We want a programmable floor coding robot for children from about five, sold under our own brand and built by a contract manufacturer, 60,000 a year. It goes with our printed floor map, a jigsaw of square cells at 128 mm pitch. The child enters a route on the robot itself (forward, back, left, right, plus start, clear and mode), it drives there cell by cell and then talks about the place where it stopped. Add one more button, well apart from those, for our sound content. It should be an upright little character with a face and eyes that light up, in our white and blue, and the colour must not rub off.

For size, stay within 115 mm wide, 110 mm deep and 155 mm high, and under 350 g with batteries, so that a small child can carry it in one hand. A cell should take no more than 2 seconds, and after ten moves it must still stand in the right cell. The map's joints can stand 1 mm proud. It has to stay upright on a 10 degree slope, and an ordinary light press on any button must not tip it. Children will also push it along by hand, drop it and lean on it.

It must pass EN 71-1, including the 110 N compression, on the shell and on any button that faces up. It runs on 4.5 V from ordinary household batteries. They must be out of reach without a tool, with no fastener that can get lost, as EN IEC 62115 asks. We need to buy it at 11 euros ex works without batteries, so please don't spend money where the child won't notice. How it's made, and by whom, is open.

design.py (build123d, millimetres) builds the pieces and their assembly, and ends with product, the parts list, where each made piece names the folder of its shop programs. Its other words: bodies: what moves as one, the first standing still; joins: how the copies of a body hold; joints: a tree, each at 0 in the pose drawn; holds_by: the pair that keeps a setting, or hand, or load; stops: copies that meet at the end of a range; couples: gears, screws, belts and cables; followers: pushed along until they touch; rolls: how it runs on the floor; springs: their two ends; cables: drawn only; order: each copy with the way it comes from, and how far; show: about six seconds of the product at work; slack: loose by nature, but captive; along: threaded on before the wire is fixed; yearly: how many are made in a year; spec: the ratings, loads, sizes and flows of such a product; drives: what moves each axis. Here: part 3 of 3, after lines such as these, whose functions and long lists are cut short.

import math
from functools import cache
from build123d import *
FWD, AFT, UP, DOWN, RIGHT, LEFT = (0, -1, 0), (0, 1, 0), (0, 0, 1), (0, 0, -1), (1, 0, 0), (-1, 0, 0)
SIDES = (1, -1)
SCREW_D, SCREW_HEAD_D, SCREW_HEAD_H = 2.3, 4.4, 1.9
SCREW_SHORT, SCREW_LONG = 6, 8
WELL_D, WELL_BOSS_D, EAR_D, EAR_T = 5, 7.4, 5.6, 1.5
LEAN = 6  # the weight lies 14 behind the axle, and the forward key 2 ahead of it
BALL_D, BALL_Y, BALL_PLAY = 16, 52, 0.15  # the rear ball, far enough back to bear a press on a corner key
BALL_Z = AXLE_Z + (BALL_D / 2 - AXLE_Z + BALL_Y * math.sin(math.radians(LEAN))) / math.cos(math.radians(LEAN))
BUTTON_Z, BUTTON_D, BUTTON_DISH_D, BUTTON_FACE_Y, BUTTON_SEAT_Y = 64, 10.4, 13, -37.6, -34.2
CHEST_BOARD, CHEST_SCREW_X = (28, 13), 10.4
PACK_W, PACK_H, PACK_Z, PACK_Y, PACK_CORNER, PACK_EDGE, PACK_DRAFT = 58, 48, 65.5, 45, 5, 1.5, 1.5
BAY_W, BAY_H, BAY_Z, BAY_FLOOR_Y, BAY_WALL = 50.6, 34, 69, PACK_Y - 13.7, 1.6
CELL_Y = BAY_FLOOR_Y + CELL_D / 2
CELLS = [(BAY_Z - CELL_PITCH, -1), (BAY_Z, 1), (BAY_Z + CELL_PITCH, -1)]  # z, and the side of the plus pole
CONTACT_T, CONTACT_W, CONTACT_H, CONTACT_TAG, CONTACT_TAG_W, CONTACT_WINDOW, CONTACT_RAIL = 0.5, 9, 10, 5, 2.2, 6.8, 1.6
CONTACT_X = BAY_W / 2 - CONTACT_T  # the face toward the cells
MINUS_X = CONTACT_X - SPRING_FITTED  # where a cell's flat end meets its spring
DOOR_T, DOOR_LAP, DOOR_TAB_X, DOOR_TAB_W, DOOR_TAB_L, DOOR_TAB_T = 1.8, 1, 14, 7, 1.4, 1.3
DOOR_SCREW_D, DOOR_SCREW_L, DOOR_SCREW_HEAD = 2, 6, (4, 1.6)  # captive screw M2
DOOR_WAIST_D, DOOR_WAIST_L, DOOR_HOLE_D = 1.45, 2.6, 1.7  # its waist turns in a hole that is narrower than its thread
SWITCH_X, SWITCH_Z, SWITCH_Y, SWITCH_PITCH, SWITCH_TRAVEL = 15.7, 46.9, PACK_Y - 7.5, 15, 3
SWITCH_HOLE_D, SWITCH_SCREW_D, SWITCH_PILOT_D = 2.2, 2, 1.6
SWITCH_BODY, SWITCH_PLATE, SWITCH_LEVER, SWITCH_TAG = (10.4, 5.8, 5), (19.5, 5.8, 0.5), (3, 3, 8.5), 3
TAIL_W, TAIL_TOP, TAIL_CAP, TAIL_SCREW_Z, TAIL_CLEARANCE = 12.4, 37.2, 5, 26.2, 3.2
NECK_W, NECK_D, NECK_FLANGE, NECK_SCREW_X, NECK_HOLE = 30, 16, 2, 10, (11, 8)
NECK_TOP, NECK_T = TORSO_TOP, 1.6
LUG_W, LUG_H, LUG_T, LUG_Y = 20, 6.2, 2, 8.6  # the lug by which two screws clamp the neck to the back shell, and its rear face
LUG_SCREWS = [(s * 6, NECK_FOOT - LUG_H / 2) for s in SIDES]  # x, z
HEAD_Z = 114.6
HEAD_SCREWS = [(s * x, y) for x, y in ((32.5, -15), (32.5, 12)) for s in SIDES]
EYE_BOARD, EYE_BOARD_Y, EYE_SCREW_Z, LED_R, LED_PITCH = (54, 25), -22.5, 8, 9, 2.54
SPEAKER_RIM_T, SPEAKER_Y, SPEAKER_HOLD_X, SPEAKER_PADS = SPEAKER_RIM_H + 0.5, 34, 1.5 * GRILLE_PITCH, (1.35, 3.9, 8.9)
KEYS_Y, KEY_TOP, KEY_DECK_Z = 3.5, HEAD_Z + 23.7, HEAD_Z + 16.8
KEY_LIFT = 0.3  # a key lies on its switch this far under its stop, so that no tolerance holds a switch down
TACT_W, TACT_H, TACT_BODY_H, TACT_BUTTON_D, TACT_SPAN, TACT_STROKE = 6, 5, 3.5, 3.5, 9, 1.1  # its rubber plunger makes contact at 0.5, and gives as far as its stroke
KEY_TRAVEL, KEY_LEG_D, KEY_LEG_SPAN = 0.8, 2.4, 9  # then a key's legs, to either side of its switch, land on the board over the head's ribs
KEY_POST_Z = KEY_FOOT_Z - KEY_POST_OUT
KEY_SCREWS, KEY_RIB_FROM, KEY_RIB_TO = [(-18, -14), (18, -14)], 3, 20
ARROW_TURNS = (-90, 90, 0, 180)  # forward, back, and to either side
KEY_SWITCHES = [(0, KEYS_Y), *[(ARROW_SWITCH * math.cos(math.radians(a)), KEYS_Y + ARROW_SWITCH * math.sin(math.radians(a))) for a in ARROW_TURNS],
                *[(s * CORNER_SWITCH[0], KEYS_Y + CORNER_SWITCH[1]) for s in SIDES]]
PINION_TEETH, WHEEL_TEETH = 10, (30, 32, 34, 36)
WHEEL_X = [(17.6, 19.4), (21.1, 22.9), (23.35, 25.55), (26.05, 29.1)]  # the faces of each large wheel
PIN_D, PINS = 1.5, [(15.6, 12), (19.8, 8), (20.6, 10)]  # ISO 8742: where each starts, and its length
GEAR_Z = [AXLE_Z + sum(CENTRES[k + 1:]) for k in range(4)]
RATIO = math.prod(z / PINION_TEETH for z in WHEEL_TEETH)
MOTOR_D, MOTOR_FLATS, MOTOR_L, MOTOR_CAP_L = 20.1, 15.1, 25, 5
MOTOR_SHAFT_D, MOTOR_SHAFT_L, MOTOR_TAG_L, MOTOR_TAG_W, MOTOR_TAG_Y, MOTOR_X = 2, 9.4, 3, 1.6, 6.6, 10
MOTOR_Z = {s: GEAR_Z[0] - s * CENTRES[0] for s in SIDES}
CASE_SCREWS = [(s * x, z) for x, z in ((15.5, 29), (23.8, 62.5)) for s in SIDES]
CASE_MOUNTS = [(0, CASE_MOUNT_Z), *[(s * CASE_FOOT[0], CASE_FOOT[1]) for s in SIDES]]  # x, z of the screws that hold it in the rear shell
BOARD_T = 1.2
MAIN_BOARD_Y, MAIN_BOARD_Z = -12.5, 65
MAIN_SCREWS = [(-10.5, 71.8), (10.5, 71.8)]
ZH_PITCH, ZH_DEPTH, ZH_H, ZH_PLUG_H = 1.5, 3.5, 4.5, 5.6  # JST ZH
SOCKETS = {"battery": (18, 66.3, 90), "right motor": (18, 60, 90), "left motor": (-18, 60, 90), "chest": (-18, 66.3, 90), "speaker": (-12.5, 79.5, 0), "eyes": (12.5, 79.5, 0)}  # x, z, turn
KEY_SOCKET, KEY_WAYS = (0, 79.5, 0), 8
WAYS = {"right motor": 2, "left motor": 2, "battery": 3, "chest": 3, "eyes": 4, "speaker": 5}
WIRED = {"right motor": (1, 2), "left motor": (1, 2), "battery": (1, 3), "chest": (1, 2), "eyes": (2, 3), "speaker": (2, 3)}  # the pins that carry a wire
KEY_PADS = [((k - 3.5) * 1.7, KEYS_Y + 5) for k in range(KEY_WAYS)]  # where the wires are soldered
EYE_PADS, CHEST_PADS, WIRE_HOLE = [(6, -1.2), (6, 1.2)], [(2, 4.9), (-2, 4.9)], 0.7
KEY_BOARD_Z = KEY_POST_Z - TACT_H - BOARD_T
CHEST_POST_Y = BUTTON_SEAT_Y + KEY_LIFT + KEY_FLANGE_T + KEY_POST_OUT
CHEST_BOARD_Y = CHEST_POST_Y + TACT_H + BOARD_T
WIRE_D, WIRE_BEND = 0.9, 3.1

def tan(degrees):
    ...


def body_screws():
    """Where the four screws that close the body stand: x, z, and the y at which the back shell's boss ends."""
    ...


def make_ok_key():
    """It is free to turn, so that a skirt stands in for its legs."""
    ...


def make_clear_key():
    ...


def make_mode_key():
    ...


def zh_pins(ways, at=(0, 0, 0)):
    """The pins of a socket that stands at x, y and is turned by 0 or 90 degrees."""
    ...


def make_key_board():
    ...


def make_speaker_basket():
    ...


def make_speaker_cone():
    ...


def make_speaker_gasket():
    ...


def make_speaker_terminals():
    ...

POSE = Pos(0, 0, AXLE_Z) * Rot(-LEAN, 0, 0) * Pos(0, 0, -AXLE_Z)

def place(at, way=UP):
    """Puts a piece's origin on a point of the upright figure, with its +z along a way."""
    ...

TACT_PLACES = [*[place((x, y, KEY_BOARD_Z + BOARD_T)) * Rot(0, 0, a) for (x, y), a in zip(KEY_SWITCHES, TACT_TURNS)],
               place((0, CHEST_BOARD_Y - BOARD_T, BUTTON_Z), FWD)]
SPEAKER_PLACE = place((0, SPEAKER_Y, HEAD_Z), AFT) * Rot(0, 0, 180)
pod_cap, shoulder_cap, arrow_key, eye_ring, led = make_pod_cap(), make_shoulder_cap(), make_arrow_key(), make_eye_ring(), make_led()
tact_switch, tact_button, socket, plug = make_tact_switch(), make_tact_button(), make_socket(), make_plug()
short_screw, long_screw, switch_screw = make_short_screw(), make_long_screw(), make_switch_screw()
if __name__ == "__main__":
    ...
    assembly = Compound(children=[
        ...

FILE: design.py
        SPEAKER_PLACE * make_speaker_basket(),  # Speaker basket-1
        SPEAKER_PLACE * make_speaker_cone(),  # Speaker cone-1
        SPEAKER_PLACE * make_speaker_gasket(),  # Speaker gasket-1
        SPEAKER_PLACE * make_speaker_terminals(),  # Speaker terminals-1
        place((0, KEYS_Y, 0)) * make_ok_key(),  # OK key-1
        *[place((0, KEYS_Y, 0)) * Rot(0, 0, a) * arrow_key for a in ARROW_TURNS],  # Arrow key
        place((0, KEYS_Y, 0)) * make_clear_key(),  # Clear key-1
        place((0, KEYS_Y, 0)) * make_mode_key(),  # Mode key-1
        place((0, KEYS_Y, KEY_BOARD_Z)) * make_key_board(),  # Key board-1
        *[at * tact_switch for at in TACT_PLACES],  # Tact switch
        *[at * tact_button for at in TACT_PLACES],  # Tact button
        *[place((x, y + EAR_T, z), AFT) * long_screw for x, z, y in body_screws()],  # Body screw
        *[place((x, y, HEAD_Z - EAR_T), DOWN) * long_screw for x, y in HEAD_SCREWS],  # Head screw
        *[place((s * NECK_SCREW_X, 0, NECK_TOP - NECK_T), DOWN) * long_screw for s in SIDES],  # Neck screw
        *[place((x, LUG_Y - LUG_T, z), FWD) * long_screw for x, z in LUG_SCREWS],  # Lug screw
        *[place((x, 0, z), FWD) * long_screw for x, z in CASE_MOUNTS],  # Drive screw
        *[place((x, -EAR_T, z), FWD) * long_screw for x, z in CASE_SCREWS],  # Case screw
        *[place((x, MAIN_BOARD_Y - BOARD_T, z), FWD) * short_screw for x, z in MAIN_SCREWS],  # Main board screw
        *[place((x, y, KEY_BOARD_Z), DOWN) * short_screw for x, y in KEY_SCREWS],  # Key board screw
        *[place((0, EYE_BOARD_Y + BOARD_T, HEAD_Z + s * EYE_SCREW_Z), AFT) * short_screw for s in SIDES],  # Eye board screw
        *[place((s * CHEST_SCREW_X, CHEST_BOARD_Y, BUTTON_Z), AFT) * short_screw for s in SIDES],  # Chest board screw
        *[place((SWITCH_X + s * SWITCH_PITCH / 2, SWITCH_Y - SWITCH_PLATE[2], SWITCH_Z), FWD) * switch_screw for s in SIDES],  # Switch screw
        place((0, BALL_Y + EAR_T, TAIL_SCREW_Z), AFT) * long_screw,  # Tail screw-1
    ])


# ---------------------------------------------------------------- product

def spot(point):
    """Where a point of the upright figure lies once it leans."""
    return [round(v, 3) for v in (POSE * Pos(*point)).position]


def toward(way):
    return [round(v, 5) for v in Vector(way).normalized().rotate(Axis.X, -LEAN)]


def wire(colour, *corners):
    """A stranded wire from terminal to terminal, bent round at each corner of its way."""
    points = [Vector(p) for p in corners]
    ways = [(b - a).normalized() for a, b in zip(points, points[1:])]
    through = [(points[0], ways[0])]
    for corner, before, after in zip(points[1:], ways, ways[1:]):
        reach = max(WIRE_BEND * tan(before.get_angle(after) / 2), 2)
        through += [(corner - before * reach, before), (corner + after * reach, after)]
    return {"d": WIRE_D, "finish": f"{colour} plastic", "through": [["frame", spot(p), toward(w)] for p, w in (*through, (points[-1], ways[-1]))]}


def harness():
    plug_y, beside_board, beside_block, behind_block = MAIN_BOARD_Y - BOARD_T - ZH_PLUG_H, 24.6, 29.3, 15
    loop_y, tag_y, tag_x, switch_y = plug_y - 3.5, BAY_FLOOR_Y - CONTACT_TAG, CONTACT_X + CONTACT_T / 2, SWITCH_Y - SWITCH_BODY[2] - SWITCH_TAG
    motor_x, upper, lower = MOTOR_L + MOTOR_TAG_L - MOTOR_X, MOTOR_Z[-1], MOTOR_Z[1]
    pins = {name: [zh_pins(WAYS[name], at)[n - 1] for n in WIRED[name]] for name, at in SOCKETS.items()}

    def from_side(name, k):
        x, z = pins[name][k]
        edge = math.copysign(beside_board, x)
        return [(edge, MAIN_BOARD_Y + 1.5, z), (edge, loop_y, z), (x, loop_y, z), (x, plug_y, z)]

    def to_neck(pin, x, y, z):
        return [(pin[0], plug_y, pin[1]), (pin[0], loop_y, pin[1]), (pin[0], loop_y, 86.5), (x, y, z)]

    wires = [
        wire("red", (-tag_x, tag_y, CELLS[2][0]), (-tag_x, behind_block, CELLS[2][0]), (SWITCH_X, 17.5, SWITCH_Z), (SWITCH_X, switch_y, SWITCH_Z)),
        wire("red", (SWITCH_X - SWITCH_TRAVEL, switch_y, SWITCH_Z), (SWITCH_X - SWITCH_TRAVEL, behind_block - 1, SWITCH_Z), (20, behind_block - 2, 71), (25, 0, 71), *from_side("battery", 1)),
        wire("black", (tag_x, tag_y, CELLS[0][0]), (tag_x, behind_block + 2, CELLS[0][0]), (25.5, 9, 68.5), (25.5, 0, 68.5), *from_side("battery", 0)),
        wire("orange", (motor_x, -MOTOR_TAG_Y, upper), (beside_board, -MOTOR_TAG_Y, upper), *from_side("right motor", 1)[1:]),
        wire("brown", (motor_x - 1, MOTOR_TAG_Y, upper), (motor_x - 1, 11, upper), (beside_block, 11, upper), (beside_block, -5, upper - 1.5), *from_side("right motor", 0)),
        wire("orange", (1 - motor_x, -MOTOR_TAG_Y, lower), (1 - motor_x, MAIN_BOARD_Y + 1.5, lower), (1 - motor_x, MAIN_BOARD_Y + 1.5, 55), *from_side("left motor", 0)),
        wire("brown", (1 - motor_x, MOTOR_TAG_Y, lower), (1 - motor_x, 13, lower), (-beside_block, 11, upper), (-beside_block, -5, upper), *from_side("left motor", 1))]
    for k, colour in enumerate(("black", "white")):
        (x, z), (pad_x, pad_z) = pins["chest"][k], CHEST_PADS[k]
        down_x, up_x, low = 1.4 * k - 8.6, 2 - 1.4 * k, 42 + 1.4 * k
        wires.append(wire(colour, (x, plug_y, z), (x, loop_y, z), (down_x, loop_y, z), (down_x, loop_y, low), (up_x, loop_y, low),
                          (pad_x, loop_y + 1, BUTTON_Z + pad_z), (pad_x, CHEST_BOARD_Y, BUTTON_Z + pad_z)))  # a loop, to plug in with the shell aside
        x, pad_x, pad_z = 1.1 * k - 4.5, (2 * k - 1) * SPEAKER_PADS[0], HEAD_Z - SPEAKER_PADS[2]
        wires.append(wire("yellow", *to_neck(pins["speaker"][k], x, 2, 84.5), (x, 2, 98.5), (pad_x, 12.5, 98.5), (pad_x, 22, pad_z), (pad_x, SPEAKER_Y - SPEAKER_PADS[1], pad_z)))
        x, gap_x, (pad_x, pad_z) = 1.1 * k + 3.4, 1.1 * k + 0.3, EYE_PADS[k]
        wires.append(wire(("green", "blue")[k], *to_neck(pins["eyes"][k], x, 2, 84.5), (x, 2, 99), (x + 2, 3, 117), (gap_x, -2.5, 118), (gap_x, -9, 118),
                          (pad_x, -15, HEAD_Z + pad_z), (pad_x, EYE_BOARD_Y + BOARD_T, HEAD_Z + pad_z)))
    for k, (pin, (x, y)) in enumerate(zip(zh_pins(KEY_WAYS, KEY_SOCKET), KEY_PADS)):
        lane = k - (KEY_WAYS - 1) / 2
        wires.append(wire("grey", *to_neck(pin, lane, -1, 86.5), (lane, -1, 101), (lane, 10, 101), (lane, 10, 107.5), (lane, -3, 107.5), (lane, -3, 114), (x, y, 114), (x, y, KEY_BOARD_Z)))  # a fold, to lift the crown
    return wires


def made(name, material, finish, **more):
    return {name: {"folder": name.lower().replace(" ", "_"), "material": material, "finish": finish, **more}}


def bought(name, what, material, finish, grams, **more):
    return {name: {"bought": what, "material": material, "finish": finish, "grams": grams, **more}}


def connector(header, housing, ways, header_grams, housing_grams):
    return {**bought(header, f"board header JST B{ways}B-ZR, {ways} ways, 1 A", "pa6", NATURAL, header_grams),
            **bought(housing, f"crimp housing JST ZHR-{ways}, {ways} ways, 1 A", "pa6", NATURAL, housing_grams)}


def copies(name, count):
    return [f"{name}-{k + 1}" for k in range(count)]


def put(names, way=None, travel=30, **more):
    step = {"put": [names] if isinstance(names, str) else names}
    return {**step, "from": toward(way), "travel": travel, **more} if way else {**step, **more}


def group(name, *steps):
    return {"group": name, "steps": list(steps)}


WHITE, BLUE, BLACK, NATURAL = "#f4f4f0 plastic", "#1259c4 plastic", "#17181b plastic", "#efece0 plastic"
MOTOR_NAME = "small brushed DC motor 130, 6 V, 11000 rpm, 2 mN m and 0.5 A stalled, knurled shaft 2 x 9.4"
TACT_NAME = "soft tactile switch 6 x 6 x 5 with rubber plunger, surface mount, 1 N, contact at 0.5 mm, stroke 1.1 mm"
SWITCH_NAME = "panel slide switch SPDT, 19.5 x 5.8, 3 mm travel, 30 V 1 A"
SPEAKER_NAME = "small loudspeaker 28 x 5, 8 ohm, 0.5 W"
HANDS = [(1, 1, "left"), (2, -1, "right")]  # copy number, side in x, and the robot's own hand
TRAIN = ["rotor", "first gear", "second gear", "third gear", "wheel"]
TRAIN_GEARS = ["Motor pinion", "First cluster", "Second cluster", "Third cluster", "Output gear"]
KEYS = {"ok key": "OK key-1", "forward key": "Arrow key-1", "back key": "Arrow key-2", "left key": "Arrow key-3", "right key": "Arrow key-4",
        "clear key": "Clear key-1", "mode key": "Mode key-1", "chest button": "Chest button-1"}
KEY_SLIDES = [*[((x, y, KEY_POST_Z), DOWN, KEY_TRAVEL) for x, y in KEY_SWITCHES], ((0, CHEST_POST_Y, BUTTON_Z), AFT, TACT_STROKE)]
BOARD_SOCKETS = [*copies("Socket", 2), *copies("Side socket", 2), "Eye socket-1", "Speaker socket-1", "Key socket-1"]
BOARD_PLUGS = [*copies("Plug", 2), *copies("Side plug", 2), "Eye plug-1", "Speaker plug-1", "Key plug-1"]
WHEEL_RPM = 6000 / RATIO
CELL_STEP = 128  # one cell of the map

product = {
    "name": "Programmable floor coding robot",
    "yearly": 60000,
    "pieces": {
        **made("Body back", "ABS", WHITE), **made("Body front", "ABS", WHITE), **made("Chest panel", "ABS", BLUE, set=True), **made("Chest button", "ABS", WHITE),
        **made("Pod cap", "ABS", BLUE), **made("Shoulder cap", "ABS", BLUE), **made("Ball cover", "ABS", WHITE), **made("Battery door", "ABS", WHITE),
        **made("End contact", "steel DC01", "nickel"), **made("Bridge contact", "steel DC01", "nickel"), **made("Cell spring", "spring steel", "nickel"),
        **made("Gear case", "PA6", BLACK), **made("Gear cover", "PA6", BLACK), **made("Encoder disc", "acetal (POM)", BLACK),
        **{name: entry for gear in TRAIN_GEARS for name, entry in made(gear, "acetal (POM)", NATURAL).items()},
        **made("Axle", "cold-heading steel C10C", "nickel"), **made("Wheel hub", "acetal (POM)", BLACK), **made("Tyre", "TPE", "black rubber"),
        **made("Neck", "ABS", WHITE), **made("Head bottom", "ABS", WHITE), **made("Head top", "ABS", WHITE),
        **made("Visor rim", "ABS", "#4a4d55 plastic"), **made("Visor", "PC", "#101216 clear"), **made("Eye mask", "ABS", BLACK), **made("Eye ring", "PC", "#2a3cff plastic"),
        **made("OK key", "ABS", BLUE), **made("Arrow key", "ABS", BLUE), **made("Clear key", "ABS", BLUE), **made("Mode key", "ABS", BLUE),
        **{name: entry for which in ("Main", "Key", "Eye", "Chest") for name, entry in made(f"{which} board", "FR4", "green").items()},
        **bought("Motor", MOTOR_NAME, "steel", "zinc steel", 17.2), **bought("Motor shaft", MOTOR_NAME, "steel", "steel", 0.3),
        **bought("Motor capacitor", "ceramic disc capacitor 100 nF 50 V", "ceramic", "#c9772e plastic", 0.1),
        **bought("Encoder sensor", "photo interrupter Sharp GP1S094, 3 mm gap", "PPS", BLACK, 0.1),
        **bought("Tact switch", TACT_NAME, "pa6", BLACK, 0.25), **bought("Tact button", TACT_NAME, "pom", "grey plastic", 0.03),
        **bought("Power switch", SWITCH_NAME, "zinc steel", "zinc steel", 1), **bought("Power lever", SWITCH_NAME, "pom", BLACK, 0.1),
        **connector("Socket", "Plug", WAYS["right motor"], 0.08, 0.06), **connector("Side socket", "Side plug", WAYS["battery"], 0.11, 0.08),
        **connector("Eye socket", "Eye plug", WAYS["eyes"], 0.14, 0.11), **connector("Speaker socket", "Speaker plug", WAYS["speaker"], 0.17, 0.13),
        **connector("Key socket", "Key plug", KEY_WAYS, 0.25, 0.2),

        **bought("Speaker basket", SPEAKER_NAME, "zinc steel", "zinc steel", 5.2), **bought("Speaker cone", SPEAKER_NAME, "paper or polyester film", "black", 0.16, flexible=True),
        **bought("Speaker gasket", SPEAKER_NAME, "grey board", "grey", 0.08), **bought("Speaker terminals", SPEAKER_NAME, "epoxy board with solder pads", "green", 0.03),
        "Eye LED": {"bought": "LED 3", "finish": "#2a3cff plastic"}, "Cell": {"bought": "CELL AAA", "grams": 11.5}, "Rear ball": {"bought": f"BALL {BALL_D}"},
        **bought("Door screw", f"captive pan head screw M2x{DOOR_SCREW_L} with waisted shank, cross recess", "steel", "zinc steel", 0.25,
                 threads=[{"male": True, "d": DOOR_SCREW_D, "pitch": 0.4, "from": [0, 0, -DOOR_WAIST_L], "to": [0, 0, -DOOR_SCREW_L]}]),
        "Door nut": {"bought": "ISO4032 M2"},
        **{name: entry for which, (_, length) in zip(("First", "Second", "Third"), PINS)
           for name, entry in bought(f"{which} pin", f"grooved pin to ISO 8742, {PIN_D} x {length}, knurled over its middle third", "steel", "steel", round(0.014 * length, 2)).items()},
        **{f"{which} screw": {"bought": f"TAPPING {SCREW_D}x{SCREW_LONG}"} for which in ("Body", "Head", "Neck", "Lug", "Drive", "Case", "Tail")},
        **{f"{which} screw": {"bought": f"TAPPING {SCREW_D}x{SCREW_SHORT}"} for which in ("Main board", "Key board", "Eye board", "Chest board")},
        "Switch screw": {"bought": f"TAPPING {SWITCH_SCREW_D}x{SCREW_SHORT}"}},
    "bodies": {
        "frame": ["Body back-1"],
        **{f"{hand} {link}": [f"{piece}-{n}" for piece in (gear, *more)] for n, _, hand in HANDS
           for link, gear, more in zip(TRAIN, TRAIN_GEARS, (["Motor shaft"], ["First pin", "Encoder disc"], ["Second pin"], ["Third pin"], ["Axle", "Wheel hub", "Tyre"]))},
        **{name: [copy] for name, copy in KEYS.items()}, **{f"{name} switch": [f"Tact button-{k + 1}"] for k, name in enumerate(KEYS)},
        "power": ["Power lever-1"], "rear ball": ["Rear ball-1"]},
    "joins": [
        ["Chest panel-1", "Body front-1", "stake"], ["Eye mask-1", "Visor rim-1", "snap"],
        ["Door nut-1", "Body back-1", "glue"],  # the pocket's floor and flats bear the screw; the glue keeps the nut there while the door is off
        *[[plate, "Body back-1", "press"] for plate in (*copies("End contact", 2), *copies("Bridge contact", 2))],  # their barbs bite into the slots
        *[[spring, plate, "solder"] for spring, plate in zip(copies("Cell spring", 3), ("End contact-1", "Bridge contact-1", "Bridge contact-2"))],
        *[[f"{a}-{n}", f"{b}-{n}", how] for n, _, _ in HANDS for a, b, how in (
            ("Motor pinion", "Motor shaft", "press"), ("Encoder disc", "First cluster", "press"), ("Output gear", "Axle", "press"),
            ("First pin", "First cluster", "press"), ("Second pin", "Second cluster", "press"), ("Third pin", "Third cluster", "press"),
            ("Wheel hub", "Axle", "press"), ("Tyre", "Wheel hub", "press"), ("Motor capacitor", "Motor", "solder"))],
        *[[part, "Main board-1", "solder"] for part in (*copies("Encoder sensor", 2), *BOARD_SOCKETS)],
        *[[plug_, socket_, "press"] for plug_, socket_ in zip(BOARD_PLUGS, BOARD_SOCKETS)],
        *[[part, "Key board-1", "solder"] for part in copies("Tact switch", 7)], ["Tact switch-8", "Chest board-1", "solder"], ["Speaker basket-1", "Head bottom-1", "glue"],
        *[[part, "Eye board-1", "solder"] for part in copies("Eye LED", 4)]],
    "joints": [
        *[{"name": f"{hand} {link}", "type": "hinge", "on": "frame", "moves": f"{hand} {link}", "at": spot((s * x, 0, z)), "axis": RIGHT} for _, s, hand in HANDS
          for link, x, z in zip(TRAIN, (MOTOR_X, *[x for x, _ in WHEEL_X]), (MOTOR_Z[s], *GEAR_Z))],
        *[{"name": link, "type": "slide", "on": "frame", "moves": link, "at": spot(at), "axis": toward(way), "range": [start, travel]}
          for name, (at, way, travel) in zip(KEYS, KEY_SLIDES) for link, start in ((name, -KEY_LIFT), (f"{name} switch", 0))],
        {"name": "power", "type": "slide", "on": "frame", "moves": "power", "at": spot((SWITCH_X, SWITCH_Y, SWITCH_Z)), "axis": RIGHT, "range": [0, SWITCH_TRAVEL],
         "holds_by": ["Power lever-1", "Power switch-1"]},
        {"name": "rear ball", "type": "ball", "on": "frame", "moves": "rear ball", "at": spot((0, BALL_Y, BALL_Z)), "axis": RIGHT, "slack": True}],
    "stops": [*[{"joint": name, "at": at, "between": [copy, other]} for name, copy in list(KEYS.items())[:7] for at, other in ((-KEY_LIFT, "Head top-1"), (KEY_TRAVEL, "Key board-1"))],
              {"joint": "chest button", "at": -KEY_LIFT, "between": ["Chest button-1", "Chest panel-1"]},
              {"joint": "chest button switch", "at": TACT_STROKE, "between": ["Tact button-8", "Tact switch-8"]}],
    "followers": [{"joint": f"{name} switch", "between": [f"Tact button-{k + 1}", copy], "toward": -1} for k, (name, copy) in enumerate(KEYS.items())],
    "couples": [{"follows": f"{hand} {TRAIN[k]}", "drive": f"{hand} {TRAIN[k + 1]}", "ratio": -WHEEL_TEETH[k] / PINION_TEETH,
                 "between": [f"{TRAIN_GEARS[k]}-{n}", f"{TRAIN_GEARS[k + 1]}-{n}"]} for n, _, hand in HANDS for k in (3, 2, 1, 0)],
    # On 4.5 V the motor gives 0.4 mN m at 6000 rpm and 1.5 mN m stalled; the four stages pass on two thirds. Tyres slip at 0.02 N m.
    "drives": [{"joint": f"{hand} wheel", "by": [f"Motor-{n}", f"Motor shaft-{n}"], "rated": 0.03, "peak": 0.11, "speed": round(6 * WHEEL_RPM)} for n, _, hand in HANDS],
    "rolls": {"along": FWD, "wheels": [[f"{hand} wheel", f"Tyre-{n}"] for n, _, hand in HANDS]},
    "springs": [{"copy": f"Cell spring-{k + 1}", "from": ["frame", spot((-s * CONTACT_X, CELL_Y, z))], "to": ["frame", spot((-s * MINUS_X, CELL_Y, z))]} for k, (z, s) in enumerate(CELLS)],
    # VBAT, 4.5 V and 0.9 A at most: three AAA cells, red wire through the power slide, black wire direct, to socket J1, a polarity guard and a 0.75 A resettable fuse.
    # VM, 4.2 V and 0.8 A at most: from VBAT through a Schottky diode. What the motors generate when the toy is pushed stays on VM, where an SMAJ6.0A holds it under 7.5 V.
    # +3V3, 50 mA: an MCP1700 on the main board, for the controller and the speech flash, and through a MOSFET for both encoder sensors, which are soldered to that board.
    # Motors, 0.15 A each and 0.35 A stalled: a DRV8847 (1 A a bridge, 2.7 to 18 V) on VM, which brakes them at the end of a move; orange and brown wires from J2 and J3.
    # Asleep, with driver, amplifier, eyes and encoders switched off, it draws some tens of microamps; any key wakes it.
    # Speaker, 8 ohm: a PAM8302 on VBAT, yellow wires from J5. Eyes, 4 x 10 mA: VBAT and a transistor, blue and green wires from J6.
    # Head keys: eight grey wires from J7. Chest button: black and white wires from J4. OK halts a run, so does a still encoder, and the power slide cuts the drives.
    "cables": harness(),
    "order": [
        *[step for n, s, hand in HANDS for step in (
            group(f"{hand} motor", put([f"Motor-{n}", f"Motor shaft-{n}"]), put(f"Motor pinion-{n}", (s, 0, 0), 8), put(f"Motor capacitor-{n}", (-s, 0, 0), 8)),
            group(f"{hand} first gear", put(f"First cluster-{n}"), put(f"Encoder disc-{n}", (s, 0, 0), 6), put(f"First pin-{n}", (s, 0, 0), 14)),
            group(f"{hand} second gear", put(f"Second cluster-{n}"), put(f"Second pin-{n}", (s, 0, 0), 14)),
            group(f"{hand} third gear", put(f"Third cluster-{n}"), put(f"Third pin-{n}", (s, 0, 0), 14)),
            group(f"{hand} wheel", put(f"Wheel hub-{n}"), put(f"Tyre-{n}", (s, 0, 0), 12), put(f"Axle-{n}", (-s, 0, 0), 12), put(f"Output gear-{n}", (-s, 0, 0), 12)))],
        # Wheels, gears and motors are laid into the open case one by one; each rolls into mesh with the one before, which is free to turn
        group("drive block", put("Gear case-1"), *[put([f"@{hand} {link}" for _, _, hand in HANDS], FWD, 40) for link in ("wheel", "third gear", "second gear", "first gear", "motor")],
              put("Gear cover-1", FWD, 40), put(copies("Case screw", 4), FWD, 20)),
        group("main board", put("Main board-1"), put(BOARD_SOCKETS, FWD, 10), put(copies("Encoder sensor", 2), AFT, 10)),
        group("key board", put("Key board-1"), *[put([f"Tact switch-{k}", f"Tact button-{k}"], UP, 10) for k in range(1, 8)]),
        group("eye board", put("Eye board-1"), put(copies("Eye LED", 4), FWD, 10)),
        group("chest board", put("Chest board-1"), put(["Tact switch-8", "Tact button-8"], FWD, 10)),
        group("crown", put("Head top-1"), put(list(KEYS.values())[:7], DOWN), put("@key board", DOWN), put(copies("Key board screw", 2), DOWN)),
        group("face", put("Eye mask-1"), put(copies("Eye ring", 2), FWD, 10), put("Visor-1", FWD, 15), put("Visor rim-1", FWD, 20),
              put("@eye board", AFT, 15), put(copies("Eye board screw", 2), AFT, 15)),
        group("head", put("Head bottom-1"), put("Neck-1", DOWN, 10), put(copies("Neck screw", 2), DOWN, 15), put([f"Speaker {part}-1" for part in ("basket", "cone", "gasket", "terminals")], UP),
              put("@face", UP, 40), put("@crown", UP, 40), put(copies("Head screw", 4), DOWN, 35)),
        group("front", put("Body front-1"), put("Chest panel-1", FWD), put("Chest button-1", AFT, 45), put("@chest board", AFT, 45), put(copies("Chest board screw", 2), AFT, 45)),
        *[group(f"contact {k + 1}", put(plate), put(f"Cell spring-{k + 1}", (CELLS[k][1], 0, 0), 8)) for k, plate in enumerate(("End contact-1", "Bridge contact-1", "Bridge contact-2"))],
        put("Body back-1"), put("Door nut-1", FWD, 45), *[put(f"@contact {k}", AFT, 25) for k in (1, 2, 3)], put("End contact-2", AFT, 25),
        put(["Power switch-1", "Power lever-1"], FWD, 45), put(copies("Switch screw", 2), FWD, 45),
        put("Rear ball-1", AFT, 25), put("Ball cover-1", AFT, 20), put("Tail screw-1", AFT, 15),
        put("@drive block", FWD, 40), put(copies("Drive screw", 3), FWD), put("@head", FWD, 80), put(copies("Lug screw", 2), FWD, 40),
        put("@main board", FWD), put(copies("Main board screw", 2), FWD, 15), put(BOARD_PLUGS, FWD, 10),
        put([*copies("Pod cap", 2), *copies("Shoulder cap", 2)], FWD),
        put("@front", FWD, 60), put(copies("Body screw", 4), AFT, 50), put(copies("Cell", 3), AFT, 20),
        put("Battery door-1", path=[[4 * v for v in toward((0, 1, -3))], [25 * v for v in toward(AFT)]],
            turn={"at": spot((0, PACK_Y - DOOR_T, BAY_Z + BAY_H / 2)), "axis": RIGHT, "angle": 12}),
        put("Door screw-1", AFT, 15)],
    "show": [
        *[{"move": {name: depth}, "seconds": 0.15} for name in ("forward key", "forward key", "back key", "ok key") for depth in (KEY_TRAVEL, 0)],
        {"light": True, "seconds": 0.5},
        *[{"move": {"roll": cell * CELL_STEP}, "seconds": 1.5} for cell in (1, 2, 1)]],
    "spec": {"grams": 280,
             "volts": 4.5, "size": [100, None, 140], "loads": [  # the compression test of EN 71-1, on the keys and on the crown
                 {"on": "OK key-1", "newtons": 110, "way": DOWN, "at": spot((0, KEYS_Y, KEY_TOP))},
                 {"on": "Head top-1", "newtons": 110, "way": DOWN, "at": spot((0, KEYS_Y + 8.5, KEY_DECK_Z))}]},
}
